**Background**
A rental firm lends robot arms to small workshops, which use them beside their staff to load machines, drive screws and pack boxes. Arms come back knocked, splashed and driven into fixtures, and should go out again the next day. The firm wants a six-axis collaborative bench arm with a two-finger gripper. The maker builds precision machinery. It cuts no gears and winds no motors, and it pays for a press tool only above 5,000 pieces a year.

**Goals**
- Payload 3 kg at the tool face, gripper included; reach 500 mm from the base axis, tool pointing down.
- Grip parts up to 95 mm wide, and up to 2 kg where the grip fits the work.
- At least 150°/s at base, shoulder and elbow and 300°/s at the wrist; the last axis turns without end.
- Return to a taught point within 0.2 mm.
- Stop on contact with a person at 150 N or less.
- If power fails at rest, the gripper sinks no more than 50 mm. A trapped person can be freed without power.
- Any joint is exchanged with hand tools within an hour.

**Constraints**
- 3,000 arms a year; works cost up to €7,000 with gripper.
- At most 13 kg with gripper and 6 m cable; the foot stands within a 150 mm circle.
- Table plate: four M6 and two 5 mm pins on a 110 mm circle.
- Tool face to ISO 9409-1-50-4-M6, with an eight-pin M8 socket giving 24 V, 0.6 A.
- The firm's control box supplies 48 V, 10 A at most, and a serial bus through one 11 mm cable. Typical draw is 125 W, box included.
- The arm is sealed to IP64.
- Safety to ISO 10218-1, using the box's two-channel stop.

The designer's answer:

**What the stretched arm asks of its joints**

1. **Load case.** The worst pose is the arm straight out and level, with 2 kg in the fingers. That load alone asks 2 × 9.81 × 0.74 m = 14.5 N m of the shoulder. With gripper and estimated link weights, wrist 1, elbow and shoulder need about 7.6, 18.5 and 34 N m. The base carries no weight torque on a level table, and wrists 2 and 3 carry less than wrist 1.

2. **Six self-contained joints.** Motors in the foot with belts would lighten the arm, but one worn belt would mean stripping several links. Here each joint has its own gear, motor, brake, encoders and board, so the firm exchanges it whole.

3. **Three sizes.** One size throughout would need the fewest tools. But a large drive weighs 970 g in gear and motor, a small one 280 g. Three large ones at the wrist add 2.07 kg at 0.457 m or more, over 9 N m. The shoulder would then need 43 N m against the 39 it has. So two large joints (Ø87), one medium (Ø75) and three small (Ø64) share one layout.

**Torque without backlash**

4. **Gear.** 0.2 mm at a tool face 575 mm out is 1.2 arc minutes. A compact planetary gear with 3 arc minutes of play would lose 0.5 mm. I buy 101:1 strain wave units with crossed roller bearings, which carry the arm's loads.

5. **Motor.** Frameless 48 V motors turn at 3,030 rpm for 180°/s, or 6,060 rpm for 360°/s. Output is (N m/A × current − seal drag) × 101 × gear efficiency:

| Joint | Needs, N m | Drive gives, lasting / peak | Rated, lasting / peak |
|---|---|---|---|
| Shoulder | 34 | 39 / 61 | 39 / 56 |
| Elbow | 18.5 | 15 / 31 | 14 / 28 |
| Wrist 1 | 7.6 | 9 / 14 | 8.9 / 12 |

The elbow's 14 N m is its gear's limit for the mean of a cycle. The elbow must get a large joint, which with its bend weighs 0.99 kg more and takes the shoulder to 34 + 0.99 × 9.81 × 0.244 = 36 N m of its 39. That is a thin margin on estimated weights, so it must be worked out again from the drawn joint. With a 60 N spring its clutch would slip at 38 N m, or about 55 N m from outside, which the forearm's root seam bears. But its output end is 54.85 − 38.5 = 16 mm longer, which sets forearm and gripper 16 mm nearer the base axis. The new bend, and the gripper's room beside the shoulder, have to be worked out.

**Holding when the power goes**

6. **Brake.** A friction brake holds without sinking, but it is thick and needs several watts to stay open. I use a 1.5 mm steel star on the motor shaft and a sprung pin that rises between its three arms. The pin catches within 360° / 3 / 101 = 1.19° of joint travel. Shoulder, elbow and wrist 1 together let the fingertips sink 1.19° × (755 + 512 + 298 mm) = 32 mm.

7. **Slip.** The star is clamped between two friction linings, so a locked joint slips when it is struck or stopped at speed. The large joint slips at 125 N × 0.35 × 2 × 9 mm × 101 = 80 N m. Gear friction raises this to about 115 N m when the arm is forced from outside. With the cap off, a finger on the solenoid's tail frees the joint.

8. **Holding current.** Six coils at full voltage would take 6 × 48 V × 0.3 A = 86 W of the 125 W. Each gets a 50 ms pulse, then 0.5 W.

**Seams that open, and keep water out**

9. **One seam, ten places.** Outside flanges with bolts are quick to open but catch sleeves and dirt. Each seam is instead a spigot in a socket, clocked by a pin and held by eight or ten radial screws under a rubber band. The hardest-worked seam is at the forearm's root. I allow 75 N m of bending there for a blow, so its worst screw carries 2 × 75 / (8 × 0.028 m) = 670 N. Over 3.39 mm² that is 200 MPa in shear, which class 8.8 bears: its yield of 640 MPa leaves √(640² − 3 × 200²) = 538 MPa for tightening.

10. **Turning seams.** At six seams the band's V-lip presses a graphite-filled PTFE ring against the housing. At the four fixed seams it ends on a collar.

11. **Knocks.** Four lugs on each polypropylene cap reach into the housing's rim. A blow from opposite the port, or from either flank, goes there and not through the standoffs that carry the board. One on the cap's top does press on them; whether they and the board bear it is to be tested.

**Links, wires and gripper**

12. **Links.** The upper arm is a Ø66 tube and the forearm a Ø54 tube, both 6061. A cast bend joins elbow and forearm. The foot is Ø128.

13. **Wires inside.** One power pair and one bus pair run from board to board through a tube of 8 mm bore in each joint. Five joints let them twist; the last has a slip ring. The tool board makes 24 V. Above the foot, only the gripper's lead runs outside.

14. **Sensing contact.** Six torque sensors would weigh heavily on €7,000, so torque is worked out from motor current. A magnetic encoder on each output gives the angle within one turn at switch-on. Five joints travel two turns, so how the boards keep count through a power cut has still to be worked out.

15. **Stopping.** Each drive board has two processors, with one brake switch each, in series. Below 38 V a divider turns off the board's 12 V. A coasting motor gives only 30 V, so it cannot keep the brakes open.

16. **Gripper.** It is bought, and opens to 110 mm. Only its pads are made here, because they change with the work.

**How the pieces are made**

- Housings: 18,000 a year, pressure die-cast in A380 with three slides. The room behind the cap has at least 1° of draft, and its wall is 2.2 mm at the thinnest; bearing and gear seats are bored.
- Curved elbow: A356, cast by gravity round a sand core, because no steel core can be drawn from the bend.
- Foot, arm tubes, tool flange, output flanges, adapter plates and encoder hubs: turned, then drilled. The large output flange is C45 steel, the rest 6061.
- Motor shafts: 42CrMo4, hardened and ground. They step down from the bearing, so press fits do not cross seal tracks.
- Large and small brake stars and cover plates: stamped, at 6,000 and 9,000 a year. The medium ones, at 3,000, are laser-cut. Both bearing retainers exceed 5,000 and are stamped.
- Caps: injection moulded. Bands: compression moulded. Gaskets: die-cut.
- Finger pads: printed PLA.
- Bought: gears, motors, bearings, seals, solenoids, encoders, connectors, slip ring, gripper and screws.

**Assembly and service**

1. Press the brake bush into the housing and glue in the stator.
2. Build the shaft with rotor, bearings and adapter plate, and slide it in.
3. Add gear, slide ring and output flange with its wire tube.
4. Stack the brake, then encoder, board and cover plate on standoffs.
5. Build upward from the foot. At each seam feed the wires, seat the spigot, drive the screws and draw the band over. The tool board is plugged in before its seam is closed.
6. Plug in the drive boards, close the caps, mount the gripper and calibrate.

To exchange a joint, open the caps concerned, unplug the wires, roll back two bands and undo at most 20 seam screws.

**Check against the brief**

- Payload 3 kg: met for short moves and holds, at 18.5 N m of the elbow's 28 N m peak; missed as a lasting load at the elbow with the forearm level and stretched. Until the elbow has its large joint, programs must keep the cycle's mean under 14 N m.
- Reach 500 mm: met, 534 mm with the fingertips at table level.
- Grip: 110 mm, met; 2 kg is the gripper's rating for a fitting grip.
- Speed: met by calculation, 180 and 360°/s. The windings need 39 V at most. Endless last axis: met.
- Repeatability 0.2 mm and contact force 150 N: to be tested.
- Sink 50 mm: 32 mm from the brake's spacing; the pin's delay and clutch slip to be tested. Freeing a person: possible without a tool, because locked joints slip when forced. Lifting the stretched arm takes (115 + 34 N m) / 0.575 m = 259 N at the tool face, and more on a shorter lever; time and hand force to be tested. With a cap unscrewed the brake itself can be released; whether the helper can hold the arm up meanwhile is to be tested.
- One-hour exchange: to be tested.
- Mass: met as modelled, 11.65 kg. With the elbow's large joint it is an estimated 12.64 kg of the 13 allowed, too close to call met until the new bend is drawn and the arm weighed. Foot: met, 132 mm over the grommet.
- Table, tool and socket interfaces: met in size; the socket's 24 V at 0.6 A is to be tested. The 10 A limit relies on the control box, because joints at peak together would exceed it.
- 125 W, IP64 and ISO 10218-1: to be tested.
- Cost: not costed; the €7,000 must be checked against suppliers' prices before release. Shared joint layout, castings and current sensing serve it.
- Volume: the processes suit 3,000 a year.

Weak spots: there are no hard stops. Wrist 1 would meet the base's cap when the elbow folds about 155° from straight, and crush a hand between them. Both of the elbow's processors must therefore end the fold at 115°; the model doesn't have this limit yet, and lets the elbow turn 360° each way. Wrist 1 is then 247 mm from the shoulder's axis, which leaves 247 − 68 − 34 = 145 mm between its housing and the base's cap. A hand needs 100 mm, and has them up to 128°; that a fold at full speed stops within these 13° is to be tested. Wrist 3, turned inward, still comes within about 40 mm of the upper arm, and the gripper can touch it; only the stop on contact guards a hand there, so its 150 N must be tested in that pose too. The brake star sees an estimated 930 MPa when stopped from full speed, against a yield of 1,400 MPa; how many such stops it survives must be tested. The crossed roller bearings' moment rating under a crash is still to be checked.

**An overworked elbow**

The model that follows still has the medium elbow. This holds up the arm's release, because it misses the payload.

design.py (build123d, millimetres) builds the pieces and their assembly, and ends with product, the parts list, where each made piece names the folder of its shop programs. Its other words: bodies: what moves as one, the first standing still; joins: how the copies of a body hold; joints: a tree, each at 0 in the pose drawn; stops: copies that meet at the end of a range; loops: pins that close a linkage; couples: gears, screws, belts and cables; followers: pushed along until they touch; springs: their two ends; cables: drawn only; order: each copy with the way it comes from, and how far; show: about six seconds of the product at work; stands: false if it is held, hung or bolted down; mounted: what a wall, door or bench holds; yearly: how many are made in a year; spec: the ratings, loads, sizes and flows of such a product; drives: what moves each axis; tools: tool points with their payload. Part 1 of 3:

FILE: design.py
"""Six-axis collaborative arm, 3 kg payload and 500 mm reach, with a two-finger gripper.

Six joint modules in three sizes share one layout. In a module z is the joint's axis, the output lies
toward -z, the cap toward +z and the side port toward +x; the origin is where port and axis cross.
Every seam is a spigot in a socket, clocked by a pin and held by radial screws under a rubber band.
"""

import functools
import math
from dataclasses import dataclass

from build123d import *


# ---------------------------------------------------------------- Links and pose
SHOULDER_HEIGHT, UPPER_ARM, FOREARM = 151.9, 243.65, 213.25
WRIST_OFFSET, TOOL_LENGTH = 112.35, 81.9
JOINT_LIMIT = 360  # each way; wrist 3 is endless
LEAN, DIP = 4.5, 19.5  # upper arm from upright, forearm below level
FOOT_TURN, TOOL_TURN = -14, -12  # about the vertical

# ---------------------------------------------------------------- Fits and fasteners
# All screws in steel or aluminium go in with thread locker; those of the gears are class 12.9, those of the seams 8.8.
SLIP, GLUE, PRESS, BEARING_PRESS, BEARING_PLAY, PIN_PRESS = 0.02, 0.025, 0.015, 0.005, 0.01, 0.01  # on the radius
LEAD_IN = 0.4
DRAFT = 1.25  # die-cast cores
PITCH = {2: 0.4, 2.5: 0.45, 3: 0.5, 6: 1, 8: 1}
CLEARANCE = {2: 2.4, 2.5: 2.9, 3: 3.4, 6: 6.6}
SUNK_HEAD = {2.5: (5.6, 1.55), 3: (6.72, 1.86)}  # ISO 10642: across, high
FLAT_HEAD = {2: (3.8, 1.2), 2.5: (4.7, 1.5), 3: (5.5, 1.65)}  # ISO 14581: a 90 degree cone under a plain rim
CAP_HEAD = {2: (3.8, 2), 2.5: (4.5, 2.5), 3: (5.5, 3)}  # ISO 4762
BEARINGS = {"6802": (15, 17.9, 24, 5), "6803": (17, 19.9, 26, 5), "6804": (20, 23.8, 32, 7)}  # bore, inner ring, outside, width
BEARING_CLASS = "C3"  # radial clearance, so that some is left once the rings are pressed on and in
SEALS = {13: (19, 3), 16: (22, 3), 19: (27, 4)}  # shaft: outside, width
SEAL_LEAD_IN = (0.35, 1)  # 20 degrees, for a seal's lip

# ---------------------------------------------------------------- Seams
BAND_T, BAND_STRETCH = 1, 0.5  # a band is drawn into its socket by as much as it is stretched; fitted, it stands that much proud
# A band ends in a V-lip, drawn free, which the slide ring or the tube's collar bends back by VEE_PRESS. Its room varies by 0.35
# and the moulding by 0.2, so it is always bent 0.15 to 1.25; it presses with 0.05 N a mm, and drags with 0.1 to 0.2 N m at most.
VEE_PRESS, VEE_DEPTH, VEE_T, VEE_ANGLE = 0.7, 2.3, 0.85, 45
SEAL_ROOM = 3
SOCKET_EDGE = 0.5  # the chamfer over which a band is drawn on
RING_T, RING_PLAY = 0.8, 0.2  # slide ring of graphite-filled PTFE
SOCKET_SINK, SOCKET_STEP = 1.5, 1.3  # the shoulder that a spigot stops on
SEAM_SCREW, SEAM_SINK, SEAM_TAP, SEAM_DRILL = 8, 0.15, 6, 7.5
PIN_D, PIN_L, PIN_IN, PIN_DEPTH, PIN_BACK = 2.5, 6, 3.5, 5, 1.8  # clocking pin
PIN_HOLE = PIN_D - 2 * PIN_PRESS
NOTCH_W, NOTCH_DEPTH = 2.56, 3.5

# ---------------------------------------------------------------- What all modules share
WALL, SLEEVE_WALL, REAR_WALL = 2.2, 2.2, 3
RIB_W, PIN_BOSS_W, WINDOW_W, WINDOW_TOP = 5.5, 10, 20, 21
FENCE_AT, FENCE_T, FENCE_W, FENCE_H = 3.9, 1.6, 15, 4.5  # between the brake star and the wires: outside the stator, and above the deck
MOTOR_ANGLE, LEAD_SLOT, LEAD_SLOT_OUT, LEAD_DROP = 270, 11, 5.5, 2.2  # the slot passes the motor's plug; the leads leave under the rear wall
REAR_BEARING, PRELOAD_GAP, BEARING_LIP, LIP_BORE = "6802", 0.7, 1.2, 20
# The front bearing locates the motor shaft both ways against the wave generator's thrust, 66 N at most. Its inner ring holds 500 N
# on the shaft; its outer ring stands RETAINER_NIP out of the adapter plate, and a retainer clamps it there with 900 N.
RETAINER_T, RETAINER_NIP, RETAINER_LAP, RETAINER_W, RETAINER_GAP = 1.5, 0.15, 1.4, 5.2, 0.5  # lap and width: from the bearing's outside
RETAINER_SCREWS, RETAINER_SCREW_AT, RETAINER_SCREW, RETAINER_COUNTERSINK, RETAINER_TAP = 3, 2.2, 5, 4.4, (4, 4.6)  # countersink: ISO 15065
SHAFT_BORE, ROTOR_SEAT, TAIL_D, TAIL_FLAT, CLIP_GROOVE_D = 11.2, 17, 15, 6.9, 14.3
AIR_GAP, MAGNET_T, WINDING_BACK = 0.4, 2, 1.5
TUBE_STOCK, TUBE_D, TUBE_BORE, TUBE_SEAT = 10.5, 10, 8, 7
TUBE_BEARING, TUBE_BEARING_FLANGE = (TUBE_D, 11.8, 15, 4), (16.5, 0.8)  # F6700
FLANGE_FLOOR, FLANGE_BOSS, FLANGE_DISH, FLANGE_WEB = 4.5, 3.5, 11, 1.2
OUT_SCREW, DOWEL_L, DOWEL_IN = 10, 10, 3.5
CORD, CORD_GROOVE_W, FACE_GROOVE_W, CORD_GROOVE_DEPTH = 1, 1.3, 1.5, 0.8
RATIO = 101
# Heights above the deck: the tops of the housing's posts, which are faced to 0.05 from the turned end and the gear's shelf
CLIP_AT, CLIP_T, LINING_T, STAR_T, WAVE_GAP, SHIM_T = 0.4, 1, 0.8, 1.5, 1.2, 0.5
STAR_AT = CLIP_AT + CLIP_T + LINING_T
WAVE_AT = STAR_AT + STAR_T + LINING_T
TOP_CLIP_AT = WAVE_AT + WAVE_GAP + SHIM_T
HUB_AT, HUB_D, HUB_H, HUB_LIP, HUB_SCREW, HUB_TAP = 7.6, 22, 3.6, 0.8, 3, (4.5, 5.5)  # it slides 0.4 each way, and is set by a gauge on the posts
DISC_D, DISC_T, DISC_BORE = 28, 0.5, 18
POSTS, POST_M, POST_AF, POST_STUD = (14, 9, 4), 2.5, 4.5, 6  # the three standoffs of a stack
BOARD_T, COVER_T = 1.6, 2.5
BOARD_TOP = POSTS[0] + BOARD_T
COVER_AT = BOARD_TOP + POSTS[1]
COVER_TOP = COVER_AT + COVER_T
TUBE_END = COVER_TOP + TUBE_BEARING_FLANGE[1]
CAP_SEAT_AT = COVER_TOP + POSTS[2]
BUSH_D, BUSH_BORE, BUSH_RIM = 9.8, 7.2, 1  # the tube's bearing passes over a bush
STAR_ARMS, STAR_HUB_D, STAR_ROOT, STAR_TIP, STAR_BLEND, CLUTCH_D = 3, 25, 8, 2.8, 6, 21
STAR_FACET, STAR_FACET_ANGLE = 1.2, 37  # an arm meets the pin's collar with a flat, not with a corner
BRAKE_D, BRAKE_COLLAR, BRAKE_STEM, BRAKE_TOP = 4, 7, 2.5, 8
BRAKE_SHANK, BRAKE_TRAVEL, BRAKE_CLEAR, BRAKE_WELL, WELL_D = 10.5, 2, 0.7, 17.5, 4.2  # the spring stands in a well under the pin's bush
BRAKE_AT, COLLAR_H = STAR_AT - BRAKE_TRAVEL, BRAKE_TRAVEL - BRAKE_CLEAR  # under the collar, with the brake released
GUIDE_D, GUIDE_L, GUIDE_TOP, GUIDE_PRESS, PIN_BOSS_TOP = 7, 10, -0.3, 0.008, -0.5  # the pin's hardened bush
COIL_D, COIL_H, COIL_POLE, COIL_ROOF = 10, 14, 4, 1.2
PLUNGER_D, PLUNGER_ROD, PLUNGER_TAIL, PLUNGER_PROUD = 4.5, 2, 2.5, 2.5  # with the brake set, a finger on the tail releases it
SPRING_WIRE, SPRING_D, SPRING_COILS, SPRING_FREE = 0.3, 3.6, 7, 11.5  # 1.4 N against the solenoid, 0.75 N with the brake set
SPRING_FITTED = BRAKE_WELL + BRAKE_AT - BRAKE_SHANK
WELL_DEPTH = BRAKE_WELL - 0.18  # the spring's rim stands in the drill's point
MOTOR_READER_R, OUTPUT_READER_R = 11.5, 9.5
MAGNET_D, MAGNET_H, OUTPUT_READER_H = 21, 5.4, 1
MAGNET_GAP, MAGNET_PLAY = 0.6, 1  # the ring slides on the wire tube, MAGNET_PLAY each way, and is clamped on a feeler that lies on its reader
MAGNET_AT = BOARD_TOP + OUTPUT_READER_H + MAGNET_GAP
CLAMP_ANGLE, CLAMP_SLIT, CLAMP_SCREW = 171, 0.8, (7.2, 2.4, 3.4)  # the key passes between two plugs
PLATE_PLAY = 0.05  # the wave generator centres the adapter plate before the screws are tightened
SLIP_RING_L, SLIP_ROTOR_L, SLIP_HEAD_R, SLIP_LEADS_AT, SLIP_EAR_R, SLIP_EAR_H = 13, 5, 6.5, 2.5, 11, 3
# Connectors: poles in a row, pitch, length, width, height with the plug in; the tool's has two rows
CONNECTORS = {"Power": (2, 3.5, 8, 5, 9), "Bus": (2, 2, 6, 4.5, 9), "Motor": (3, 3.5, 11.5, 5, 9), "Tool": (4, 1.27, 7.2, 5, 7)}
POWER_WIRE, BUS_WIRE, MOTOR_WIRE, WIRE_BEND = 1.6, 1.1, 1.4, 5

# ---------------------------------------------------------------- Caps
CAP_WALL, CAP_FLOOR, CAP_DOME, CAP_DRAFT, BEAD_H = 2, 1.5, 1.2, 1, 3
CAP_GAP = 0.8  # between rim and bead
BEAD_BLEND, RECESS_BLEND = 1, 0.8
GASKET_T, GASKET_SQUEEZED, GASKET_W = 3, 2, 3  # closed-cell foam, in a rebate under the bead
LUG_ANGLES, LUG_W, LUG_REACH, LUG_PLAY = (-72, -25, 25, 72), 8, 2, 0.15  # they pass a knock on the cap to the housing's rim
RUBBER_T, RUBBER_SQUEEZED = 1, 0.8  # the washers under the caps' screws, and the floor gasket


def sin(angle):
    return math.sin(math.radians(angle))


def cos(angle):
    return math.cos(math.radians(angle))


def tan(angle):
    return math.tan(math.radians(angle))


def polar(radius, angle, z=0):
    return Vector(radius * cos(angle), radius * sin(angle), z)


@dataclass(eq=False)
class Size:
    """One size of joint module."""

    name: str
    r: float  # barrel and port
    end: float  # origin to the output end
    port: float  # origin to the root of the port's lip
    band: float
    rim: float  # height of the slanted rim on the axis
    slant: float
    top: float  # cap: height, tilt of its top, edge radius, screw recess
    tip: float
    crown: float
    recess: float
    post_r: float  # cap screws: one opposite the port, two at +-spread from it
    spread: float
    lip_wall: float
    seam_m: float
    seam_n: int
    gear_size: int
    gear_r: float
    gear_l: float
    gear_step: float  # how far the circular spline stands out of the outer race
    spline_r: float
    ridge: float  # depth of the crossed rollers' raceway
    flex_r: float
    wave_l: float
    gear_m: float
    gear_n: int
    gear_pcd: float
    gear_screw: float
    out_pcd: float
    plate_t: float
    shelf_t: float
    stator_r: float
    stack: float
    turns: float  # the windings' overhang
    rotor_r: float
    bearing: str
    brake_angle: float
    flat_angle: float  # where a key reaches the encoder hub's set screw: over the rim's low side, or through the port
    clutch: float  # N on the brake's linings: the joint slips at 0.64 N m for each, over twice what arm and payload bring to it
    grams: tuple  # gear: fixed, output, wave generator; motor: stator, rotor
    kt: float  # the winding's N m for each A
    amps: tuple  # lasting, peak
    rated: float  # N m, lasting: the lower of the motor's and of the gear's limit for the mean torque
    peak: float
    speed: float

    def __post_init__(self):
        self.lip = self.band - SEAL_ROOM
        self.face = self.lip + 1  # of the output flange, from the root of the lip
        self.lip_r = self.r - BAND_T
        self.band_r = self.lip_r - BAND_STRETCH
        self.bore = self.lip_r - self.lip_wall
        self.band_room = self.band - RING_T - SLIP
        self.seam_at = FLAT_HEAD[self.seam_m][0] / 2 + 0.6
        self.shaft_d, _, self.bearing_d, self.bearing_w = BEARINGS[self.bearing]
        self.land_d, self.wave_d, self.nose_d = self.shaft_d - 1, self.shaft_d - 3, self.shaft_d - 4  # motor seal, wave generator, output seal
        self.z_out = self.face - self.band - self.end  # face of the circular spline
        self.z_wave = self.z_out + FLANGE_BOSS + 0.7
        self.z_gear = self.z_out + self.gear_l  # back of the flexspline's flange
        self.z_shelf = self.z_gear + self.plate_t
        self.z_front = self.z_gear + 1  # front bearing
        self.z_stack = self.z_front + self.bearing_w + RETAINER_T + RETAINER_GAP + self.turns
        self.z_rear = self.z_stack + self.stack + self.turns + 0.5  # rear bearing
        self.deck = self.z_rear + BEARINGS[REAR_BEARING][3] + PRELOAD_GAP + BEARING_LIP
        self.z_tube = self.z_out + 0.5 - TUBE_SEAT
        self.tube_l = self.deck + TUBE_END - self.z_tube
        self.brake_r = self.stator_r + 4
        self.board_r = self.r - 4
        self.wire_r = self.r - 4.6  # where wires pass the board's edge
        self.plug_r = self.wire_r - 2 * WIRE_BEND
        self.groove_r = self.gear_pcd / 2 - 3.5  # O-ring between gear and adapter plate
        self.post_angles = (self.spread, 180, -self.spread)

    def rim_at(self, x):
        return self.rim + x * tan(self.slant)

    def wall_at(self, z):
        """The radius inside the barrel's wall, behind the cap."""
        return self.r - WALL + (z - self.rim_at(self.r)) * tan(DRAFT)


# A joint gives (kt x current - the drag of the two shaft seals) x 101 x the gear's efficiency:
#   large   (0.095 x 6.3 or 9.5 A - 0.04) x 101 x 0.70 = 39 or 61 N m
#   medium  (0.095 x 2.8 or 5.5 A - 0.03) x 101 x 0.62 = 15 or 31 N m
#   small   (0.047 x 3.8 or 5.5 A - 0.03) x 101 x 0.60 = 9 or 14 N m
# At full speed each winding induces 30 V, and needs 39 V at most for its peak current.
LARGE = Size(
    "Large", r=43.5, end=54.85, port=54, band=11, rim=29, slant=21, top=56.5, tip=5, crown=9, recess=8, post_r=36, spread=60,
    lip_wall=3.5, seam_m=3, seam_n=10, gear_size=17, gear_r=40, gear_l=32.5, gear_step=12, spline_r=30.5, ridge=3.5, flex_r=21, wave_l=9,
    gear_m=3, gear_n=12, gear_pcd=74, gear_screw=30, out_pcd=54, plate_t=4, shelf_t=6, stator_r=30, stack=14, turns=4.5, rotor_r=17,
    bearing="6804", brake_angle=120, flat_angle=180, clutch=125, grams=(330, 240, 60, 270, 70), kt=0.095, amps=(6.3, 9.5), rated=39, peak=56, speed=180)
# The elbow has the size 14 unit of the high-torque series, which bears 14 N m as the mean of a cycle and 36 N m as its repeated peak.
MEDIUM = Size(
    "Medium", r=37.5, end=38.5, port=43, band=11, rim=24.5, slant=22, top=59.5, tip=1.5, crown=9, recess=7, post_r=30.5, spread=45,
    lip_wall=3.5, seam_m=3, seam_n=8, gear_size=14, gear_r=35, gear_l=28.5, gear_step=13, spline_r=25, ridge=3, flex_r=17, wave_l=7,
    gear_m=3, gear_n=8, gear_pcd=64, gear_screw=25, out_pcd=44, plate_t=4, shelf_t=6, stator_r=25, stack=10, turns=4, rotor_r=14,
    bearing="6803", brake_angle=135, flat_angle=180, clutch=60, grams=(215, 165, 30, 140, 30), kt=0.095, amps=(2.8, 5.5), rated=14, peak=28, speed=180)
SMALL = Size(
    "Small", r=32, end=38.85, port=37, band=9.5, rim=26.5, slant=13, top=47.5, tip=3, crown=8, recess=6.4, post_r=25, spread=45,
    lip_wall=3, seam_m=2.5, seam_n=8, gear_size=11, gear_r=28.5, gear_l=19, gear_step=6.5, spline_r=20.5, ridge=2.2, flex_r=13.5, wave_l=6,
    gear_m=2.5, gear_n=8, gear_pcd=52, gear_screw=20, out_pcd=35, plate_t=3, shelf_t=5, stator_r=19, stack=10, turns=3, rotor_r=12,
    bearing="6803", brake_angle=135, flat_angle=0, clutch=25, grams=(110, 65, 15, 75, 15), kt=0.047, amps=(3.8, 5.5), rated=8.9, peak=12, speed=360)

# ---------------------------------------------------------------- Foot: four M6 on 110 and two 5 mm pins
FOOT_R, FOOT_SKIRT, FOOT_NECK = 64, 22, 75
FOOT_H = SHOULDER_HEIGHT - LARGE.end - LARGE.band
FOOT_PCD, FOOT_POCKET, FOOT_SEAT, FOOT_PIN_D, FOOT_PIN_DEPTH = 110, 11, 18, 5, 8.5
FOOT_PIN_ANGLES, CABLE_ANGLE = (135, 315), 225
FOOT_ROOM_R, FLOOR_R, FLOOR_T, FLOOR_PCD, FLOOR_ANGLES = 42, 50.5, 2, 92, (22.5, 112.5, 202.5, 292.5)
FLOOR_TAP = (6.5, 8)  # thread, core hole
FLOOR_AT = 0.2  # the plate stays off the table
FLOOR_TOP = FLOOR_AT + FLOOR_T + RUBBER_SQUEEZED
CABLE_D, CABLE_Z, GROMMET_D, GROMMET_PRESS = 11, 11, 14, 0.15  # the grommet's wall is squeezed from both sides, from 1.8 to 1.5
BLOCK_SIZE, BLOCK_AT, BLOCK_SCREWS = (22, 30, 15), 11, 22  # the base's connector
ANCHOR_SIZE, ANCHOR_AT, ANCHOR_SCREWS, ANCHOR_BORE, ANCHOR_SLIT = (9, 24, 16), 30.5, 18, 10.4, 1  # the cable's clamp

# ---------------------------------------------------------------- Tubes and curved elbow
UPPER_R, UPPER_BORE_R = 33, 27.5
FORE_R, FORE_BORE_R = 27, 23.5
UPPER_OFFSET = LARGE.port + LARGE.band + LARGE.end
WRIST_STEP = SMALL.port + SMALL.band + SMALL.end
ELBOW_OFFSET = UPPER_OFFSET + WRIST_STEP - WRIST_OFFSET
ELBOW_RISE, ELBOW_RUN, ELBOW_WALL = ELBOW_OFFSET - MEDIUM.end - MEDIUM.band, 46, 3.8
UPPER_L = UPPER_ARM - LARGE.port - MEDIUM.port  # from lip root to lip root
FORE_L = FOREARM - ELBOW_RUN - SMALL.port

# ---------------------------------------------------------------- Tool flange: ISO 9409-1-50-4-M6
TOOL_H = TOOL_LENGTH - SMALL.end - SMALL.band
TOOL_RIM_D, TOOL_RIM_H, TOOL_RECESS_D, TOOL_PCD, TOOL_PIN_D, TOOL_TAP = 63, 6.5, 31.5, 50, 6, 8.5
TOOL_FLAT, TOOL_FLAT_H, TOOL_SOCKET_AT = 28.3, 14, 19  # the flat for the M8 socket, from axis and face
TOOL_SOCKET_L = 6.5  # its thread in the flange
TOOL_ROOM_R, TOOL_FLOOR = 23, 14
TOOL_BOARD_R, TOOL_POST_R, TOOL_POST_H, TOOL_POST_ANGLES = 22.3, 19, 3, (90, 270)
TOOL_INLETS, TOOL_OUTLET = {"Power": (-19, 4.4), "Bus": (-19, -4)}, (10, 0)  # the backs of two connectors that face +x, and one that faces up
TOOL_LOOP, TOOL_LEAD = 9.4, 1.2  # the middle of the slip ring's spare lead, from the axis; the socket's flat lead

# ---------------------------------------------------------------- Gripper: z runs out from the tool face, the fingers open along x
BRACKET_T, BRACKET_R, BRACKET_W, BRACKET_BEND, BRACKET_EYE, BRACKET_HOLE = 3, 30, 28.5, 2, 39, 19
TILT_AT, TILT_PCD, TILT_SCREWS = 36, 31, (45, 135, 225, 315)
HAND_X, HAND_Y, HAND_TOP, HAND_BELLY, HAND_SLOT, HAND_END = 28, 18, 10, 33, 13, 122
HAND_COVER, HAND_SEAM = 3.5, 0.4  # the two side covers, and the groove where they meet the body
LINK_PIVOT, STRUT_PIVOT, LINK_L, LINK_W, FINGER_PIN = (24, 99), (10, 113), 54, 9, 4
LEAD_AT, LEAD_D, BUTTON_AT = (-6, 63), 5, (10.5, 59.5)
FINGER_ANGLE, FINGER_RANGE, PAD_END = 5, (-10, 63), 204


# ================================================================ Sketches and features that pieces share
def outline(corners, plane=Plane.XZ):
    """A closed sketch. A corner (u, v, "C", size) is chamfered and (u, v, "R", size) is rounded."""
    with BuildSketch(plane) as sketch:
        Polygon(*[corner[:2] for corner in corners], align=None)
        for u, v, how, size in (corner for corner in corners if len(corner) > 2):
            (chamfer if how == "C" else fillet)(sketch.vertices().sort_by_distance((u, v, 0))[0], size)
    return sketch.sketch


def turned(corners):
    """The solid that a half section of (radius, z) sweeps about z."""
    with BuildPart() as part:
        revolve(outline(corners), Axis.Z)
    return part.part


def ring_section(inner, outer, z0, z1, edge=0):
    return [(r, z, "C", edge) if edge else (r, z) for r, z in ((inner, z0), (outer, z0), (outer, z1), (inner, z1))]


@functools.cache
def drilled(d, depth):
    """A blind hole toward -z with the drill's point; it starts above the face."""
    return turned([(0, 1), (d / 2, 1), (d / 2, -depth), (0, -depth - d / 2 / tan(59))])


@functools.cache
def tapped(m, thread, depth):
    """A tapped hole toward -z: the thread at its major diameter, then the core hole."""
    core = (m - PITCH[m]) / 2
    return turned([(0, 1), (m / 2, 1), (m / 2, -thread), (core, -thread), (core, -depth), (0, -depth - core / tan(59))])


@functools.cache
def countersunk(m, depth, across=None, rim=0):
    """A clearance hole toward -z with a 90 degree countersink, for an ISO 10642 head unless `across` is given; the cone starts `rim` deep."""
    hole, head = CLEARANCE[m] / 2, (across or SUNK_HEAD[m][0]) / 2
    mouth = [(head, 0.05), (head, -rim)] if rim else [(head + 0.05, 0.05)]
    return turned([(0, 0.05), *mouth, (hole, hole - head - rim), (hole, -depth), (0, -depth)])


def head_rim(m):
    """The height of an ISO 14581 head's plain rim."""
    across, high = FLAT_HEAD[m]
    return high - (across - m) / 2


def frame(origin, z, x):
    return Location(Plane(origin, x_dir=x, z_dir=z))


def radial(radius, angle, z):
    """A place on a cylinder, with its z pointing outward."""
    return frame(polar(radius, angle, z), polar(1, angle), (0, 0, 1))


def facing_down(point):
    return frame(point, (0, 0, -1), (1, 0, 0))


def circle_of(count, start=0.0):
    return [(k + start) * 360 / count for k in range(count)]


def seam_places(s, radius):
    """A seam's screws. A seam's frame has z = 0 at the root of the lip, z toward the spigot's piece and x toward the pin."""
    return [radial(radius, angle, s.seam_at) for angle in circle_of(s.seam_n, 0.5)]


def seam_countersink(s):
    """Sunk by the head's rim, so that the whole head lies under the lip's face and the band seals on this."""
    return FLAT_HEAD[s.seam_m][0] + 2 * SEAM_SINK


def pin_place(s):
    return radial(s.bore - SLIP, 0, s.lip - PIN_BACK)


def lip_section(s):
    return [(s.bore - SOCKET_STEP - 0.5, -0.01), (s.lip_r, -0.01), (s.lip_r, s.lip, "C", SOCKET_EDGE), (s.bore - SOCKET_STEP - 0.5, s.lip)]


@functools.cache
def socket_cuts(s):
    """What makes a lip a socket: bore with lead-in, the pin's notch and the screws' holes"""
    with BuildPart() as cuts:
        revolve(outline([(0, -SOCKET_SINK), (s.bore, -SOCKET_SINK), (s.bore, s.lip - LEAD_IN), (s.bore + LEAD_IN + 0.2, s.lip + 0.2), (0, s.lip + 0.2)]), Axis.Z)
        with Locations((s.bore + 1.5, 0, s.lip - NOTCH_DEPTH)):
            Box(6, NOTCH_W, 5, align=(Align.CENTER, Align.CENTER, Align.MIN))
        with Locations(*seam_places(s, s.lip_r)):
            add(countersunk(s.seam_m, s.lip_wall + 0.5, seam_countersink(s), head_rim(s.seam_m)))
    return cuts.part


def spigot_holes(s, at=Location(), pin_depth=SEAM_TAP):
    """The tapped holes and the pin's hole of a spigot"""
    return [*(at * place * tapped(s.seam_m, SEAM_TAP, SEAM_DRILL) for place in seam_places(s, s.bore - SLIP)),
            at * pin_place(s) * drilled(PIN_HOLE, pin_depth)]


def port_frame(s):
    return frame((s.port, 0, 0), (1, 0, 0), (0, 0, -1))


def rim_plane(s, lift=0):
    """The slanted face between housing and cap, or one `lift` above it."""
    return Plane((0, 0, s.rim), x_dir=(cos(s.slant), 0, sin(s.slant)), z_dir=(-sin(s.slant), 0, cos(s.slant))).offset(lift)


def post_points(s, z):
    return [polar(s.post_r, angle, z) for angle in s.post_angles]


def gear_points(s, z):
    return [polar(s.gear_pcd / 2, angle, z) for angle in circle_of(s.gear_n, 0.5)]


def dowel_point(s, z):
    return polar(s.gear_pcd / 2, MOTOR_ANGLE - 180, z)


def output_points(s, z):
    return [polar(s.out_pcd / 2, angle, z) for angle in circle_of(s.seam_n)]


def connector_places(s):
    """The five connectors on a drive board: kind, and a place with x outward and the poles along y."""
    return {"port power": ("Power", Pos(s.plug_r, 4.6)), "port bus": ("Bus", Pos(s.plug_r, -4.6)),
            "centre power": ("Power", Rot(0, 0, 88) * Pos(s.plug_r + 2, 0)), "centre bus": ("Bus", Rot(0, 0, 215) * Pos(s.plug_r + 2, 0)),
            "motor": ("Motor", Rot(0, 0, MOTOR_ANGLE) * Pos(s.plug_r, 0))}


# ================================================================ Housing
@functools.cache
def housing_skin(s):
    """Barrel and port of one diameter. The port flows from its end circle into the barrel, tangent to both."""
    r, port, side, over, under = s.r, s.port, 5, 1.5, min(8, s.end - s.r - 0.5)
    barrel = Solid.make_cylinder(r, s.end + s.top, Plane((0, 0, -s.end), x_dir=(0, 1, 0), z_dir=(0, 0, 1)))
    saddle = [(0, -side), (2 * r, side - 2 * (r + under)), (2 * r, 2 * (r + over) - side), (0, side)]
    opening = Solid.extrude(Face(Wire.make_polygon([(x, -2 * r, z) for x, z in saddle])), (0, 4 * r, 0))
    faces = [*(barrel.faces().filter_by(GeomType.CYLINDER)[0] - opening).faces(), *barrel.faces().filter_by(GeomType.PLANE),
             Face(Wire.make_circle(r, Plane.YZ.offset(port)))]
    for y in (r, -r):
        for up, run in ((1, over), (-1, under)):
            net = [[(port, across, up * r), (r, across, up * r), (r, across, up * (r + run))] for across in (0, y)]
            net.append([(port, y, 0), (0, y, 0), (0, y, up * side)])
            faces.append(Face.make_bezier_surface(net, [[weight] * 3 for weight in (1, cos(45), 1)]))
        flank = [Edge.make_bezier((port, y, 0), (0, y, 0), (0, y, z)) for z in (side, -side)]
        faces.append(Face(Wire([*flank, Edge.make_line((0, y, side), (0, y, -side))])))
    return Solid(Shell(faces)).fix().split(rim_plane(s), Keep.BOTTOM)


def housing_core(s):
    """Metal for the rear wall, the fences and the posts, which stand out of the rim on its low side"""
    return turned([(0, 0), (s.r - 3.4, 0), (s.r - 3.4, s.deck + FENCE_H + 0.5), (0, s.deck + FENCE_H + 0.5)])


@functools.cache
def cap_room(s, stock=0):
    """The room behind the cap, down between wall and stator sleeve, less its posts, ribs and fences; `stock` lies on what is faced"""
    floor, top, lean = s.z_shelf + s.shelf_t, s.top + 20, tan(DRAFT)
    back, sleeve, hub = s.z_rear + REAR_WALL, s.stator_r + SLEEVE_WALL, BEARINGS[REAR_BEARING][2] / 2 + 2
    posts = [(angle, RIB_W, s.stator_r + 1, s.post_r, s.deck + stock, s.rim_at(-s.r) - 1.5) for angle in s.post_angles]
    pin_boss = (s.brake_angle, PIN_BOSS_W, s.stator_r + 2.5, s.brake_r, s.deck + PIN_BOSS_TOP, s.rim_at(s.r * cos(s.brake_angle + 10)) - 0.8)
    with BuildPart() as room:
        revolve(outline([(0, s.deck + stock), (hub, s.deck + stock), (hub + 0.2, back, "R", 0.8), (sleeve, back), (sleeve + (back - floor) * lean, floor, "R", 1),
                         (s.wall_at(floor), floor, "R", 1), (s.wall_at(top), top), (0, top)]), Axis.Z)
        for angle, width, inner, reach, crest, under_rim in (*posts, pin_boss):  # a boss, and the lower rib that joins it to the wall
            for outer, z, across in ((reach, crest, width), (s.r + 2, min(s.deck - 1, under_rim), width - 0.4)):
                with BuildSketch(Plane.XY.offset(z)):
                    SlotCenterPoint(tuple(polar((inner + outer) / 2, angle))[:2], tuple(polar(outer, angle))[:2], across)
                extrude(amount=floor - 1 - z, taper=-1, mode=Mode.SUBTRACT)
        for angle in (0, MOTOR_ANGLE):  # a fence, and the buttress that joins it to the sleeve
            for inner, z in ((FENCE_AT - FENCE_T / 2, s.deck + FENCE_H), (-1, back)):
                with BuildSketch(Plane.XY.offset(z)):
                    with Locations(Rot(0, 0, angle) * Pos(s.stator_r + inner, 0)):
                        RectangleRounded(FENCE_AT + FENCE_T / 2 - inner, FENCE_W, 0.6, align=(Align.MIN, Align.CENTER))
                extrude(amount=floor - 1 - z, taper=-1, mode=Mode.SUBTRACT)
    return room.part


@functools.cache
def lead_slot(s):
    """Along the stator's seat, from the shelf to the rear wall: the motor's plug and leads ride in it as the stator goes in"""
    with BuildPart() as slot:
        with BuildSketch(Plane.XY.offset(s.z_rear)):
            with Locations(Rot(0, 0, MOTOR_ANGLE) * Pos(s.stator_r, 0)):
                RectangleRounded(2 * LEAD_SLOT_OUT, LEAD_SLOT, 0.5)
        extrude(amount=s.z_shelf - 1 - s.z_rear, taper=-1)
    return slot.part


@functools.cache
def port_room(s):
    """The room in the port, up to the barrel's wall, and the wires' window in that wall"""
    mouth, start, sill = s.bore - SOCKET_STEP, s.port - SOCKET_SINK, max(s.z_shelf + s.shelf_t + 1.2, -6)
    with BuildPart() as room:
        with BuildSketch(Plane.YZ.offset(start + 20)):
            Circle(mouth + 20 * tan(1))
        extrude(amount=-start - 20, taper=1)
        Cylinder(s.r - 0.3, 4 * s.r, rotation=(0, 0, 180), mode=Mode.SUBTRACT)
        with BuildSketch(Plane.YZ.offset(s.r + 1)):
            with Locations((0, (sill + WINDOW_TOP) / 2)):
                RectangleRounded(WINDOW_W, WINDOW_TOP - sill, 3)
        extrude(amount=-7.5, taper=2)
    return room.part


def boss_pocket(s):
    """Cores the brake pin's boss from the gear's shelf, up to a wall's thickness under the spring's well"""
    depth = s.deck - BRAKE_WELL - WALL - 1 - s.z_shelf
    return Pos(polar(s.brake_r + 1, s.brake_angle, s.z_shelf)) * turned([(0, -1), (RIB_W / 2, -1), (RIB_W / 2 - depth * tan(3), depth, "R", 1), (0, depth)])


def housing_bore(s):
    """Gear seat, stator seat and rear bearing seat as (radius, z), from the output end inward"""
    seat, back = BEARINGS[REAR_BEARING][2] / 2 + BEARING_PLAY, s.deck - BEARING_LIP
    return [(s.gear_r + LEAD_IN, -s.end), (s.gear_r, LEAD_IN - s.end), (s.gear_r, s.z_shelf), (s.stator_r + LEAD_IN, s.z_shelf),
            (s.stator_r, s.z_shelf + LEAD_IN), (s.stator_r, s.z_stack + s.stack), (s.stator_r - 0.8, s.z_stack + s.stack), (s.stator_r - 1.1, s.z_rear),
            (seat + LEAD_IN, s.z_rear), (seat, s.z_rear + LEAD_IN), (seat, back), (LIP_BORE / 2, back), (LIP_BORE / 2, s.deck + 0.3)]


def make_housing(s):
    with BuildPart() as housing:
        add(housing_skin(s))
        add(port_frame(s) * turned(lip_section(s)))
        add(housing_core(s))
        add(port_room(s), mode=Mode.SUBTRACT)
        add(cap_room(s), mode=Mode.SUBTRACT)
        add([lead_slot(s), boss_pocket(s)], mode=Mode.SUBTRACT)
        revolve(outline([(0, -s.end), *housing_bore(s), (0, s.deck + 0.3)]), Axis.Z, mode=Mode.SUBTRACT)
        add(port_frame(s) * socket_cuts(s), mode=Mode.SUBTRACT)
        with Locations(*map(facing_down, gear_points(s, s.z_shelf))):
            add(tapped(s.gear_m, s.shelf_t + 1, s.shelf_t + 2), mode=Mode.SUBTRACT)
        with Locations(facing_down(dowel_point(s, s.z_shelf))):
            add(drilled(PIN_HOLE, s.shelf_t + 1), mode=Mode.SUBTRACT)
        with Locations(*post_points(s, s.deck)):
            add(tapped(POST_M, POST_STUD + 1, POST_STUD + 2.5), mode=Mode.SUBTRACT)
        with Locations(polar(s.brake_r, s.brake_angle, s.deck)):
            add(drilled(WELL_D, WELL_DEPTH), mode=Mode.SUBTRACT)
            Hole(GUIDE_D / 2 - GUIDE_PRESS, GUIDE_L - GUIDE_TOP)
    return housing.part


# ================================================================ Cap, gasket, band, slide ring
def cap_dome(s, inset):
    """A cone with a rounded, crowned top, about an axis that leans away from the port."""
    half, skew, cone = s.r / cos(s.slant), s.slant - s.tip, s.tip + CAP_DRAFT
    radius, height, low = half * cos(skew) - 0.4 - inset, s.top - s.rim - inset, -s.r / 2
    edge = (radius - (height - 1.5 * CAP_DOME) * tan(cone), height - 1.5 * CAP_DOME)
    with BuildPart() as dome:
        with BuildSketch(Plane.XZ) as half_section:
            with BuildLine():
                Polyline((0, height), (0, low), (radius - low * tan(cone), low), edge)
                TangentArc((0, height), edge, tangent=(1, 0))
            make_face()
            fillet(half_section.vertices().sort_by_distance((*edge, 0))[0], s.crown - inset)
        revolve(axis=Axis.Z)
    return Pos(0, 0, s.rim) * Rot(0, -s.tip, 0) * Pos(half * sin(skew) * tan(cone), 0, 0) * Rot(0, 0, 90) * dome.part


@functools.cache
def cap_outside(s):
    """The cap as a solid: dome, bead and three screw recesses, which are open outward and so hold no water."""
    seat, rim = s.deck + CAP_SEAT_AT + CAP_FLOOR, rim_plane(s, CAP_GAP)
    with BuildPart() as outside:
        with BuildSketch(rim):
            with Locations((CAP_GAP * tan(s.slant), 0)):
                Ellipse((s.r + 1.2) / cos(s.slant), s.r + 1.8)
        extrude(amount=BEAD_H, dir=(0, 0, 1))
        fillet(outside.faces().filter_by(GeomType.PLANE).sort_by(Axis.Z)[-1].edges(), 0.7)
        add(cap_dome(s, 0).split(rim, Keep.TOP))
        fillet(outside.faces().filter_by(GeomType.PLANE).sort_by(Axis.Z)[-1].inner_wires()[0].edges(), BEAD_BLEND)
        for angle in s.post_angles:
            with BuildSketch(Plane.XY.offset(seat)):
                SlotCenterPoint(tuple(polar(s.post_r + 5, angle))[:2], tuple(polar(s.post_r, angle))[:2], s.recess - 0.6)
            extrude(amount=16, taper=-2, mode=Mode.SUBTRACT)
            fillet(outside.edges(Select.NEW), RECESS_BLEND)
    return outside.part


def cap_pad(s, angle, outer):
    """A strip up the inside of the cap's wall, just clear of the board"""
    with BuildPart() as pad:
        with BuildSketch(Plane.XY.offset(s.rim_at(s.r * cos(angle)) - 3 * LUG_REACH)):
            Circle(outer)
            Circle(s.board_r + 0.3, mode=Mode.SUBTRACT)
            with Locations(Rot(0, 0, angle) * Pos(s.r, 0)):
                Rectangle(s.r, LUG_W, mode=Mode.INTERSECT)
        extrude(amount=s.top - s.rim + 3 * LUG_REACH, taper=-0.6)
    return pad.part


def cap_lug(s, angle):
    """The strip's end, which reaches past the gasket into the housing"""
    pad = cap_pad(s, angle, s.wall_at(s.rim_at(s.r * cos(angle)) - LUG_REACH) - LUG_PLAY - 0.05)
    with BuildPart() as lug:
        add(pad.split(rim_plane(s, -LUG_REACH), Keep.TOP).split(rim_plane(s, GASKET_SQUEEZED), Keep.BOTTOM))
        end = lug.faces().sort_by(Axis.Z)[0]
        chamfer(max(end.edges(), key=lambda edge: (edge @ 0.5).dot(polar(1, angle))), LEAD_IN)
    return lug.part


@functools.cache
def cap_inside(s):
    """The room in the cap, less the strips on its wall and the bosses that stand on the posts"""
    with BuildPart() as inside:
        add(cap_dome(s, CAP_WALL))
        add([cap_pad(s, angle, s.r) for angle in LUG_ANGLES], mode=Mode.SUBTRACT)
        for angle in s.post_angles:
            with BuildSketch(Plane.XY.offset(s.deck + CAP_SEAT_AT)):
                SlotCenterPoint(tuple(polar(s.post_r + 5, angle))[:2], tuple(polar(s.post_r, angle))[:2], s.recess + 2.4)
            extrude(amount=20, taper=-2, mode=Mode.SUBTRACT)
    return inside.part


def cap_rebate(s):
    """The gasket's room, under the bead"""
    return turned([(0, -s.r), (s.r + 0.3, -s.r), (s.r + 0.3, 2 * s.r), (0, 2 * s.r)]).split(rim_plane(s, GASKET_SQUEEZED), Keep.BOTTOM)


def make_cap(s):
    with BuildPart() as cap:
        add(cap_outside(s))
        add(cap_inside(s), mode=Mode.SUBTRACT)
        add(cap_rebate(s), mode=Mode.SUBTRACT)
        add([cap_lug(s, angle) for angle in LUG_ANGLES])
        with Locations(*post_points(s, s.deck + CAP_SEAT_AT)):
            Cylinder(CLEARANCE[POST_M] / 2, 4 * CAP_FLOOR, mode=Mode.SUBTRACT)
    return cap.part


def make_gasket(s):
    """Notched for the cap's lugs, which keep it in place."""
    with BuildPart() as gasket:
        with BuildSketch():
            Ellipse((s.r - 0.1) / cos(s.slant), s.r + 0.1)
            Ellipse((s.r - 0.1) / cos(s.slant) - GASKET_W - 0.1, s.r - GASKET_W, mode=Mode.SUBTRACT)
            for angle in LUG_ANGLES:
                lug = polar(s.r - WALL - 0.4, angle)
                with Locations((lug.X / cos(s.slant), lug.Y)):
                    RectangleRounded(4, LUG_W + 1.5, 1, rotation=angle, align=(Align.MAX, Align.CENTER), mode=Mode.SUBTRACT)
        extrude(amount=GASKET_T)
    return gasket.part


def make_band(s):
    """Covers the seam's screws and the pin's notch, and hooks over the socket's end; the V-lip points outward, so that a splash shuts it."""
    bore, root, neck, tip = s.band_r, s.band_r - VEE_DEPTH, s.lip + VEE_T, s.band_room + VEE_PRESS
    edge = root + (tip - neck) / tan(VEE_ANGLE)
    with BuildPart() as band:
        revolve(outline([(bore, 0), (s.r - SLIP, 0), (s.r - SLIP, neck), (root + VEE_T / sin(VEE_ANGLE), neck, "R", 0.15),
                         (edge + VEE_T * sin(VEE_ANGLE), tip - VEE_T * cos(VEE_ANGLE)), (edge, tip), (root, neck), (root, s.lip), (bore, s.lip, "C", SOCKET_EDGE)]), Axis.Z)
    return band.part


def make_slide_ring(s):
    """Centred on the circular spline. The band's V-lip presses it against the end of the housing, on which it slides"""
    with BuildPart() as ring:
        with BuildSketch():
            Circle(s.r - 0.2)
            Circle(s.spline_r + RING_PLAY, mode=Mode.SUBTRACT)
        extrude(amount=RING_T)
    return ring.part


# ================================================================ Drive train
def make_output_flange(s):
    """In the seam's frame: the spigot, bolted to the circular spline, with the front seal and the wire tube's seat."""
    face, pilot, seal = s.face, s.flex_r + 0.7 - SLIP, SEALS[s.nose_d][0] / 2
    top, groove, floor = face + FLANGE_BOSS, face + 1, face + 0.5 - TUBE_SEAT - FLANGE_WEB
    with BuildPart() as flange:
        revolve(outline([
            (FLANGE_DISH, -SOCKET_SINK, "C", LEAD_IN), (s.bore - SLIP, -SOCKET_SINK, "C", LEAD_IN), (s.bore - SLIP, face, "C", 0.3), (pilot, face),
            (pilot, groove), (pilot - CORD_GROOVE_DEPTH, groove), (pilot - CORD_GROOVE_DEPTH, groove + CORD_GROOVE_W), (pilot, groove + CORD_GROOVE_W),
            (pilot, top, "C", 0.3), (seal, top, "C", 0.3), (seal, face + 0.5), (TUBE_D / 2, face + 0.5, "C", 0.3),
            (TUBE_D / 2, face + 0.5 - TUBE_SEAT), (TUBE_BORE / 2, face + 0.5 - TUBE_SEAT), (TUBE_BORE / 2, floor, "C", 0.3), (FLANGE_DISH, floor)]), Axis.Z)
        with Locations(*map(facing_down, output_points(s, -SOCKET_SINK))):
            CounterBoreHole(CLEARANCE[s.gear_m] / 2, CAP_HEAD[s.gear_m][0] / 2 + 0.25, face + SOCKET_SINK - FLANGE_FLOOR)
        add(spigot_holes(s, pin_depth=PIN_DEPTH), mode=Mode.SUBTRACT)
    return flange.part


def make_wire_tube(s):
    """Pressed into the output flange at z = 0. The rear seat carries the magnet ring, and its end runs in a ball bearing."""
    front, rear, shoulder = TUBE_D / 2 + PRESS, TUBE_D / 2 + BEARING_PRESS, s.tube_l - TUBE_END + MAGNET_AT - MAGNET_PLAY
    with BuildPart() as tube:
        revolve(outline([(TUBE_BORE / 2, 0), (front, 0, "C", 0.3), (front, TUBE_SEAT + 0.5), (TUBE_STOCK / 2, TUBE_SEAT + 0.5), (TUBE_STOCK / 2, shoulder),
                         (rear, shoulder), (rear, s.tube_l, "C", 0.3), (TUBE_BORE / 2, s.tube_l)]), Axis.Z)
    return tube.part


def retainer_points(s, z):
    return [polar(s.bearing_d / 2 + RETAINER_SCREW_AT, angle, z) for angle in circle_of(RETAINER_SCREWS, 0.5)]


def make_adapter_plate(s):
    """Between gear and housing, with z = 0 on the gear; it holds the front bearing and the two seals that keep the grease in."""
    seat, seal, top, snout = s.bearing_d / 2 - BEARING_PRESS, SEALS[s.land_d][0] / 2, 1 + s.bearing_w - RETAINER_NIP, -SEALS[s.land_d][1] - 0.3
    lip, hub, rim = BEARINGS[s.bearing][1] / 2 + 0.6, s.bearing_d / 2 + RETAINER_W, s.gear_r - PLATE_PLAY
    with BuildPart() as plate:
        revolve(outline([
            (seal, snout, "C", 0.3), (seal + 1.8, snout, "C", 0.3), (seal + 1.8, 0), (rim, 0, "C", 0.3), (rim, s.plate_t, "C", 0.5),
            (hub, s.plate_t), (hub, top, "C", 0.3), (seat, top, "C", LEAD_IN), (seat, 1), (lip, 1), (lip, -0.3), (seal, -0.3)]), Axis.Z)
        revolve(outline(ring_section(s.groove_r - FACE_GROOVE_W / 2, s.groove_r + FACE_GROOVE_W / 2, 0, CORD_GROOVE_DEPTH)), Axis.Z, mode=Mode.SUBTRACT)
        with Locations(*gear_points(s, s.plate_t)):
            Hole(CLEARANCE[s.gear_m] / 2)
        with Locations(dowel_point(s, s.plate_t)):
            Hole(PIN_D / 2 + 0.1)
        with Locations(*retainer_points(s, top)):
            add(tapped(2, *RETAINER_TAP), mode=Mode.SUBTRACT)
    return plate.part


def make_retainer(s):
    """Clamps the front bearing's outer ring against the adapter plate's shoulder; z = 0 on the ring."""
    with BuildPart() as retainer:
        with BuildSketch():
            Circle(s.bearing_d / 2 + RETAINER_W)
            Circle(s.bearing_d / 2 - RETAINER_LAP, mode=Mode.SUBTRACT)
        extrude(amount=RETAINER_T)
        with Locations(*retainer_points(s, RETAINER_T)):
            add(countersunk(2, RETAINER_T + 1, RETAINER_COUNTERSINK), mode=Mode.SUBTRACT)
    return retainer.part


def shaft_seats(s):
    """The shaft's ground lengths as (radius, from, to). Each is larger than those that its seal, hub or bearing passes on the way."""
    wave, rear = s.z_wave + s.wave_l, s.deck - BEARING_LIP
    return {"nose": (s.nose_d / 2, s.z_out + 1, s.z_wave - 0.5), "wave": (s.wave_d / 2 + PRESS, s.z_wave, wave), "land": (s.land_d / 2, wave, s.z_front - 0.8),
            "front": (s.shaft_d / 2 + BEARING_PRESS, s.z_front - 0.3, s.z_front + s.bearing_w),
            "rear": (TAIL_D / 2 + BEARING_PRESS, s.z_rear, rear), "tail": (TAIL_D / 2 - SLIP, rear + 0.5, s.deck + HUB_AT + HUB_H)}


def clip_grooves(s):
    """The wave spring presses the circlips against the grooves' outer sides."""
    return [(s.deck + z, s.deck + z + CLIP_T + 0.1) for z in (CLIP_AT, TOP_CLIP_AT - 0.1)]

def make_motor_shaft(s):
    """Hollow. From the front: output seal, wave generator, motor seal, bearing, collar, rotor, rear bearing, brake, encoder."""
    seats, rotor, groove = shaft_seats(s), ROTOR_SEAT / 2 - GLUE, CLIP_GROOVE_D / 2
    plain = lambda name: [(seats[name][0], z) for z in seats[name][1:]]
    led_in = lambda r, start, end: [(r - SEAL_LEAD_IN[0], start), (r, start + SEAL_LEAD_IN[1]), (r, end)]
    start, bearing, (tail, neck, end) = seats["nose"][1], seats["front"][2], seats["tail"]
    shoulder, collar = s.shaft_d / 2 + 1.2, max(s.shaft_d / 2 + 1.8, rotor + 1.5)
    grooves = [corner for z0, z1 in clip_grooves(s) for corner in ((tail, z0), (groove, z0), (groove, z1), (tail, z1))]
    with BuildPart() as shaft:
        revolve(outline([
            (SHAFT_BORE / 2, start), *led_in(*seats["nose"]), *plain("wave"), *led_in(*seats["land"]), *plain("front"), (shoulder, bearing), (shoulder, bearing + 1),
            (collar, bearing + 1), (collar, s.z_stack), (rotor, s.z_stack), (rotor, s.z_rear, "C", 0.3), *plain("rear"), (tail, neck), *grooves,
            (tail, end, "C", LEAD_IN), (SHAFT_BORE / 2, end)]), Axis.Z)
        with Locations((TAIL_FLAT, 0, s.deck + CLIP_AT)):  # the flat keys the brake's linings and takes the hub's set screw
            Box(TAIL_D, TAIL_D, 2 * HUB_AT, align=(Align.MIN, Align.CENTER, Align.MIN), mode=Mode.SUBTRACT)
    return shaft.part


def make_brake_star(s):
    """Held between two linings, so that the shaft slips when an arm strikes the pin. Hub ring and tapered arms share the blow that stops
    the star's own spin: at 6060 rpm about 1400 N, and 930 MPa at most against a yield of 1400. The pin's collar rises 1.3 mm between two arms."""
    hub, tip = STAR_HUB_D / 2, s.brake_r - BRAKE_STEM / 2 - 0.5
    flank = [(hub - 1, STAR_ROOT / 2), (tip - STAR_FACET, STAR_TIP / 2, "R", 1), (tip, STAR_TIP / 2 - STAR_FACET * tan(STAR_FACET_ANGLE), "R", 0.5)]
    arm = [*((x, -y, *rest) for x, y, *rest in flank), *flank[::-1]]
    with BuildPart() as star:
        with BuildSketch() as blank:
            Circle(hub)
            with PolarLocations(0, STAR_ARMS):
                add(outline(arm, Plane.XY))
            fillet([v for v in blank.vertices() if abs(math.hypot(v.X, v.Y) - hub) < 0.01 and abs(v.Y) > 0.01], STAR_BLEND)
            Circle(TAIL_D / 2 + 0.1, mode=Mode.SUBTRACT)
        extrude(amount=STAR_T)
    return star.part


def make_brake_pin():
    """z = 0 under the collar. The spring lifts the collar between the star's arms; the solenoid's rod pushes the stem down.
    The collar's top edge is square, so that an arm cannot knock it back."""
    shank, stem, top = BRAKE_D / 2 - SLIP, BRAKE_STEM / 2, BRAKE_TOP - BRAKE_AT
    with BuildPart() as pin:
        revolve(outline([(0, -BRAKE_SHANK), (shank, -BRAKE_SHANK, "C", 0.3), (shank, 0), (BRAKE_COLLAR / 2, 0), (BRAKE_COLLAR / 2, COLLAR_H),
                         (stem, COLLAR_H, "R", 0.4), (stem, top, "C", 0.2), (0, top)]), Axis.Z)
    return pin.part


def make_brake_spring():
    with BuildPart() as spring:
        revolve(outline(ring_section(SPRING_D / 2 - SPRING_WIRE, SPRING_D / 2, 0, SPRING_FITTED)), Axis.Z)
    return spring.part


HUB_SCREW_PLACE = radial(HUB_D / 2, 0, HUB_H / 2)


def make_encoder_hub():
    """Slides on the shaft's end and is held by a set screw, so that the disc's gap can be set, and brake and bearings changed."""
    with BuildPart() as hub:
        revolve(outline([(TAIL_D / 2, 0, "C", 0.3), (HUB_D / 2, 0, "C", 0.3), (HUB_D / 2, HUB_H), (DISC_BORE / 2 - GLUE, HUB_H),
                         (DISC_BORE / 2 - GLUE, HUB_H + HUB_LIP, "C", 0.2), (TAIL_D / 2, HUB_H + HUB_LIP)]), Axis.Z)
        with Locations(HUB_SCREW_PLACE):
            add(tapped(2, *HUB_TAP), mode=Mode.SUBTRACT)
    return hub.part


def ear_points(z):
    return [polar(SLIP_EAR_R, angle, z) for angle in circle_of(2)]


def make_cover_plate(s):
    """Holds the wire tube's bearing, which centres it before the standoffs are tightened, and keeps the wires off encoder and board."""
    disc = s.plug_r - 4
    with BuildPart() as plate:
        with BuildSketch() as blank:
            Circle(disc)
            for angle in s.post_angles:
                SlotCenterPoint(tuple(polar(s.post_r / 2, angle))[:2], tuple(polar(s.post_r, angle))[:2], 6.4)
            fillet([v for v in blank.vertices() if abs(math.hypot(v.X, v.Y) - disc) < 0.01], 1.5)
            Circle(TUBE_BEARING[2] / 2 + BEARING_PLAY, mode=Mode.SUBTRACT)
            with Locations(*post_points(s, 0)):
                Circle(CLEARANCE[POST_M] / 2, mode=Mode.SUBTRACT)
        extrude(amount=COVER_T)
        if s is SMALL:  # tapped for wrist 3's slip ring
            with Locations(*ear_points(COVER_T)):
                Hole(1)
    return plate.part


def make_drive_board(s):
    with BuildPart() as board:
        with BuildSketch() as blank:
            Circle(s.board_r)
            for angle, width in ((0, 18), (MOTOR_ANGLE, 13)):  # ways for the wires
                with Locations(Rot(0, 0, angle) * Pos(s.wire_r + 3, 0)):
                    RectangleRounded(10, width, 1.5, mode=Mode.SUBTRACT)
            Circle(TUBE_STOCK / 2 + 0.5, mode=Mode.SUBTRACT)
            with Locations(*post_points(s, 0)):
                Circle(1.35, mode=Mode.SUBTRACT)
            with Locations(polar(s.brake_r, s.brake_angle)):
                Circle(PLUNGER_ROD / 2 + 0.5, mode=Mode.SUBTRACT)
        extrude(amount=BOARD_T)
    return board.part


# ================================================================ Foot, tubes, curved elbow, tool flange
def socket_section(s, z):
    """The corners of a turned socket whose lip has its root at z, from outside to inside."""
    return [(s.r, z), (s.lip_r, z), (s.lip_r, z + s.lip, "C", SOCKET_EDGE), (s.bore - SOCKET_STEP, z + s.lip)]


def make_foot():
    s, neck = LARGE, LARGE.bore - SOCKET_STEP
    with BuildPart() as foot:
        revolve(outline([(FLOOR_R, 0, "C", 0.3), (FOOT_R, 0, "C", 0.5), (FOOT_R, FOOT_SKIRT, "R", 25), (s.r, FOOT_NECK, "R", 25), *socket_section(s, FOOT_H),
                         (neck, 66), (FOOT_ROOM_R, 54), (FOOT_ROOM_R, FLOOR_TOP, "C", 0.3), (FLOOR_R, FLOOR_TOP)]), Axis.Z)
        add(Pos(0, 0, FOOT_H) * socket_cuts(s), mode=Mode.SUBTRACT)
        with Locations(*(polar(FOOT_PCD / 2, angle, FOOT_NECK) for angle in circle_of(4))):
            CounterBoreHole(CLEARANCE[6] / 2, FOOT_POCKET / 2, FOOT_NECK - FOOT_SEAT)
        with Locations(*(facing_down(polar(FOOT_PCD / 2, angle)) for angle in FOOT_PIN_ANGLES)):
            add(drilled(FOOT_PIN_D, FOOT_PIN_DEPTH), mode=Mode.SUBTRACT)
        with Locations(*map(facing_down, floor_points(FLOOR_TOP))):
            add(tapped(2.5, *FLOOR_TAP), mode=Mode.SUBTRACT)
        with Locations(radial(FOOT_R, CABLE_ANGLE, CABLE_Z)):
            add(drilled(GROMMET_D, FOOT_R - FOOT_ROOM_R + 2), mode=Mode.SUBTRACT)
    return foot.part


def block_points(z, at=BLOCK_AT, apart=BLOCK_SCREWS):
    return [(Rot(0, 0, CABLE_ANGLE) * Pos(at, side * apart / 2, z)).position for side in (-1, 1)]


def anchor_points(z):
    return block_points(z, ANCHOR_AT, ANCHOR_SCREWS)


def floor_points(z):
    return [polar(FLOOR_PCD / 2, angle, z) for angle in FLOOR_ANGLES]


def floor_holes():
    return floor_points(0) + block_points(0) + anchor_points(0)


def make_floor_plate():
    """Closes the foot from below and carries the base's connector and the cable's clamp"""
    with BuildPart() as plate:
        with BuildSketch():
            Circle(FLOOR_R - 0.2)
        extrude(amount=FLOOR_T)
        with Locations(*map(facing_down, floor_holes())):
            add(countersunk(2.5, FLOOR_T + 1), mode=Mode.SUBTRACT)
    return plate.part


def make_floor_gasket():
    """Covers the whole plate: it seals the rim, and its holes close on the screws' shanks"""
    with BuildPart() as gasket:
        with BuildSketch():
            Circle(FLOOR_R - 0.2)
            with Locations(*floor_holes()):
                Circle(1.25, mode=Mode.SUBTRACT)
        extrude(amount=RUBBER_T)
    return gasket.part


def far_seam(length):
    """The frame of the seam at a tube's far end."""
    return facing_down((0, 0, length))


def make_upper_arm_tube():
    a, b, end = LARGE, MEDIUM, UPPER_L
    with BuildPart() as tube:
        revolve(outline([
            (a.bore - 6, -SOCKET_SINK, "C", LEAD_IN), (a.bore - SLIP, -SOCKET_SINK, "C", LEAD_IN), (a.bore - SLIP, a.band_room), (a.r, a.band_room),
            (a.r, a.band + 1.5, "R", 4), (UPPER_R, a.band + 12.5, "R", 6), (UPPER_R, end - b.band - 5.5, "R", 4), (b.r, end - b.band - 0.5, "R", 2),
            (b.r, end - b.band_room), (b.bore - SLIP, end - b.band_room), (b.bore - SLIP, end + SOCKET_SINK, "C", LEAD_IN), (UPPER_BORE_R, end + SOCKET_SINK, "C", LEAD_IN),
            (UPPER_BORE_R, a.band + 7.5), (a.bore - 6, a.band + 1.5)]), Axis.Z)
        add([*spigot_holes(a), *spigot_holes(b, far_seam(end))], mode=Mode.SUBTRACT)
    return tube.part


def make_forearm_tube():
    s, end = SMALL, FORE_L
    with BuildPart() as tube:
        revolve(outline([
            (FORE_BORE_R, -SOCKET_SINK, "C", LEAD_IN), (s.bore - SLIP, -SOCKET_SINK, "C", LEAD_IN), (s.bore - SLIP, s.band_room), (s.r, s.band_room),
            (s.r, s.band + 0.5, "R", 2), (FORE_R, s.band + 5.5, "R", 4), (FORE_R, end - s.band - 8, "R", 5), (s.r, end - s.band - 1.5, "R", 5),
            (s.r, end - s.band_room), (s.bore - SLIP, end - s.band_room), (s.bore - SLIP, end + SOCKET_SINK, "C", LEAD_IN), (FORE_BORE_R, end + SOCKET_SINK, "C", LEAD_IN)]), Axis.Z)
        add([*spigot_holes(s), *spigot_holes(s, far_seam(end))], mode=Mode.SUBTRACT)
    return tube.part


ELBOW_SEAMS = ((MEDIUM, frame((0, 0, ELBOW_RISE), (0, 0, 1), (1, 0, 0))), (SMALL, frame((ELBOW_RUN, 0, 0), (1, 0, 0), (0, 0, 1))))


def elbow_station(angle):
    """Plane and radius of the curved elbow's section, `angle` round the bend from its larger end."""
    inner, outer = (Vector(ELBOW_RUN - (ELBOW_RUN - way * MEDIUM.r) * cos(angle), 0, ELBOW_RISE - (ELBOW_RISE - way * SMALL.r) * sin(angle)) for way in (1, -1))
    return Plane((inner + outer) / 2, x_dir=(0, 1, 0), z_dir=(inner - outer).cross(Vector(0, 1, 0))), (inner - outer).length / 2


@functools.cache
def elbow_body(hollow):
    """The curved elbow's outside, or the room in it, whose wall thickens toward both sockets."""
    with BuildPart() as body:
        for angle in range(0, 91, 9):
            plane, radius = elbow_station(angle)
            s = MEDIUM if angle < 45 else SMALL
            wall = ELBOW_WALL + (s.r - s.bore + SOCKET_STEP - ELBOW_WALL) * cos(2 * angle) ** 2
            with BuildSketch(plane):
                Circle(radius - wall * hollow)
        loft()
    return body.part


def make_curved_elbow():
    """The origin is where the elbow's axis (z) crosses the forearm's centre line (x)."""
    with BuildPart() as elbow:
        add(elbow_body(False))
        add(elbow_body(True), mode=Mode.SUBTRACT)
        for s, seam in ELBOW_SEAMS:
            add(seam * turned([(s.bore - 0.5, 0), *socket_section(s, 0)[1:3], (s.bore - 0.5, s.lip)]))
            add(seam * socket_cuts(s), mode=Mode.SUBTRACT)
    return elbow.part


TOOL_SEAM = facing_down((0, 0, -TOOL_H))
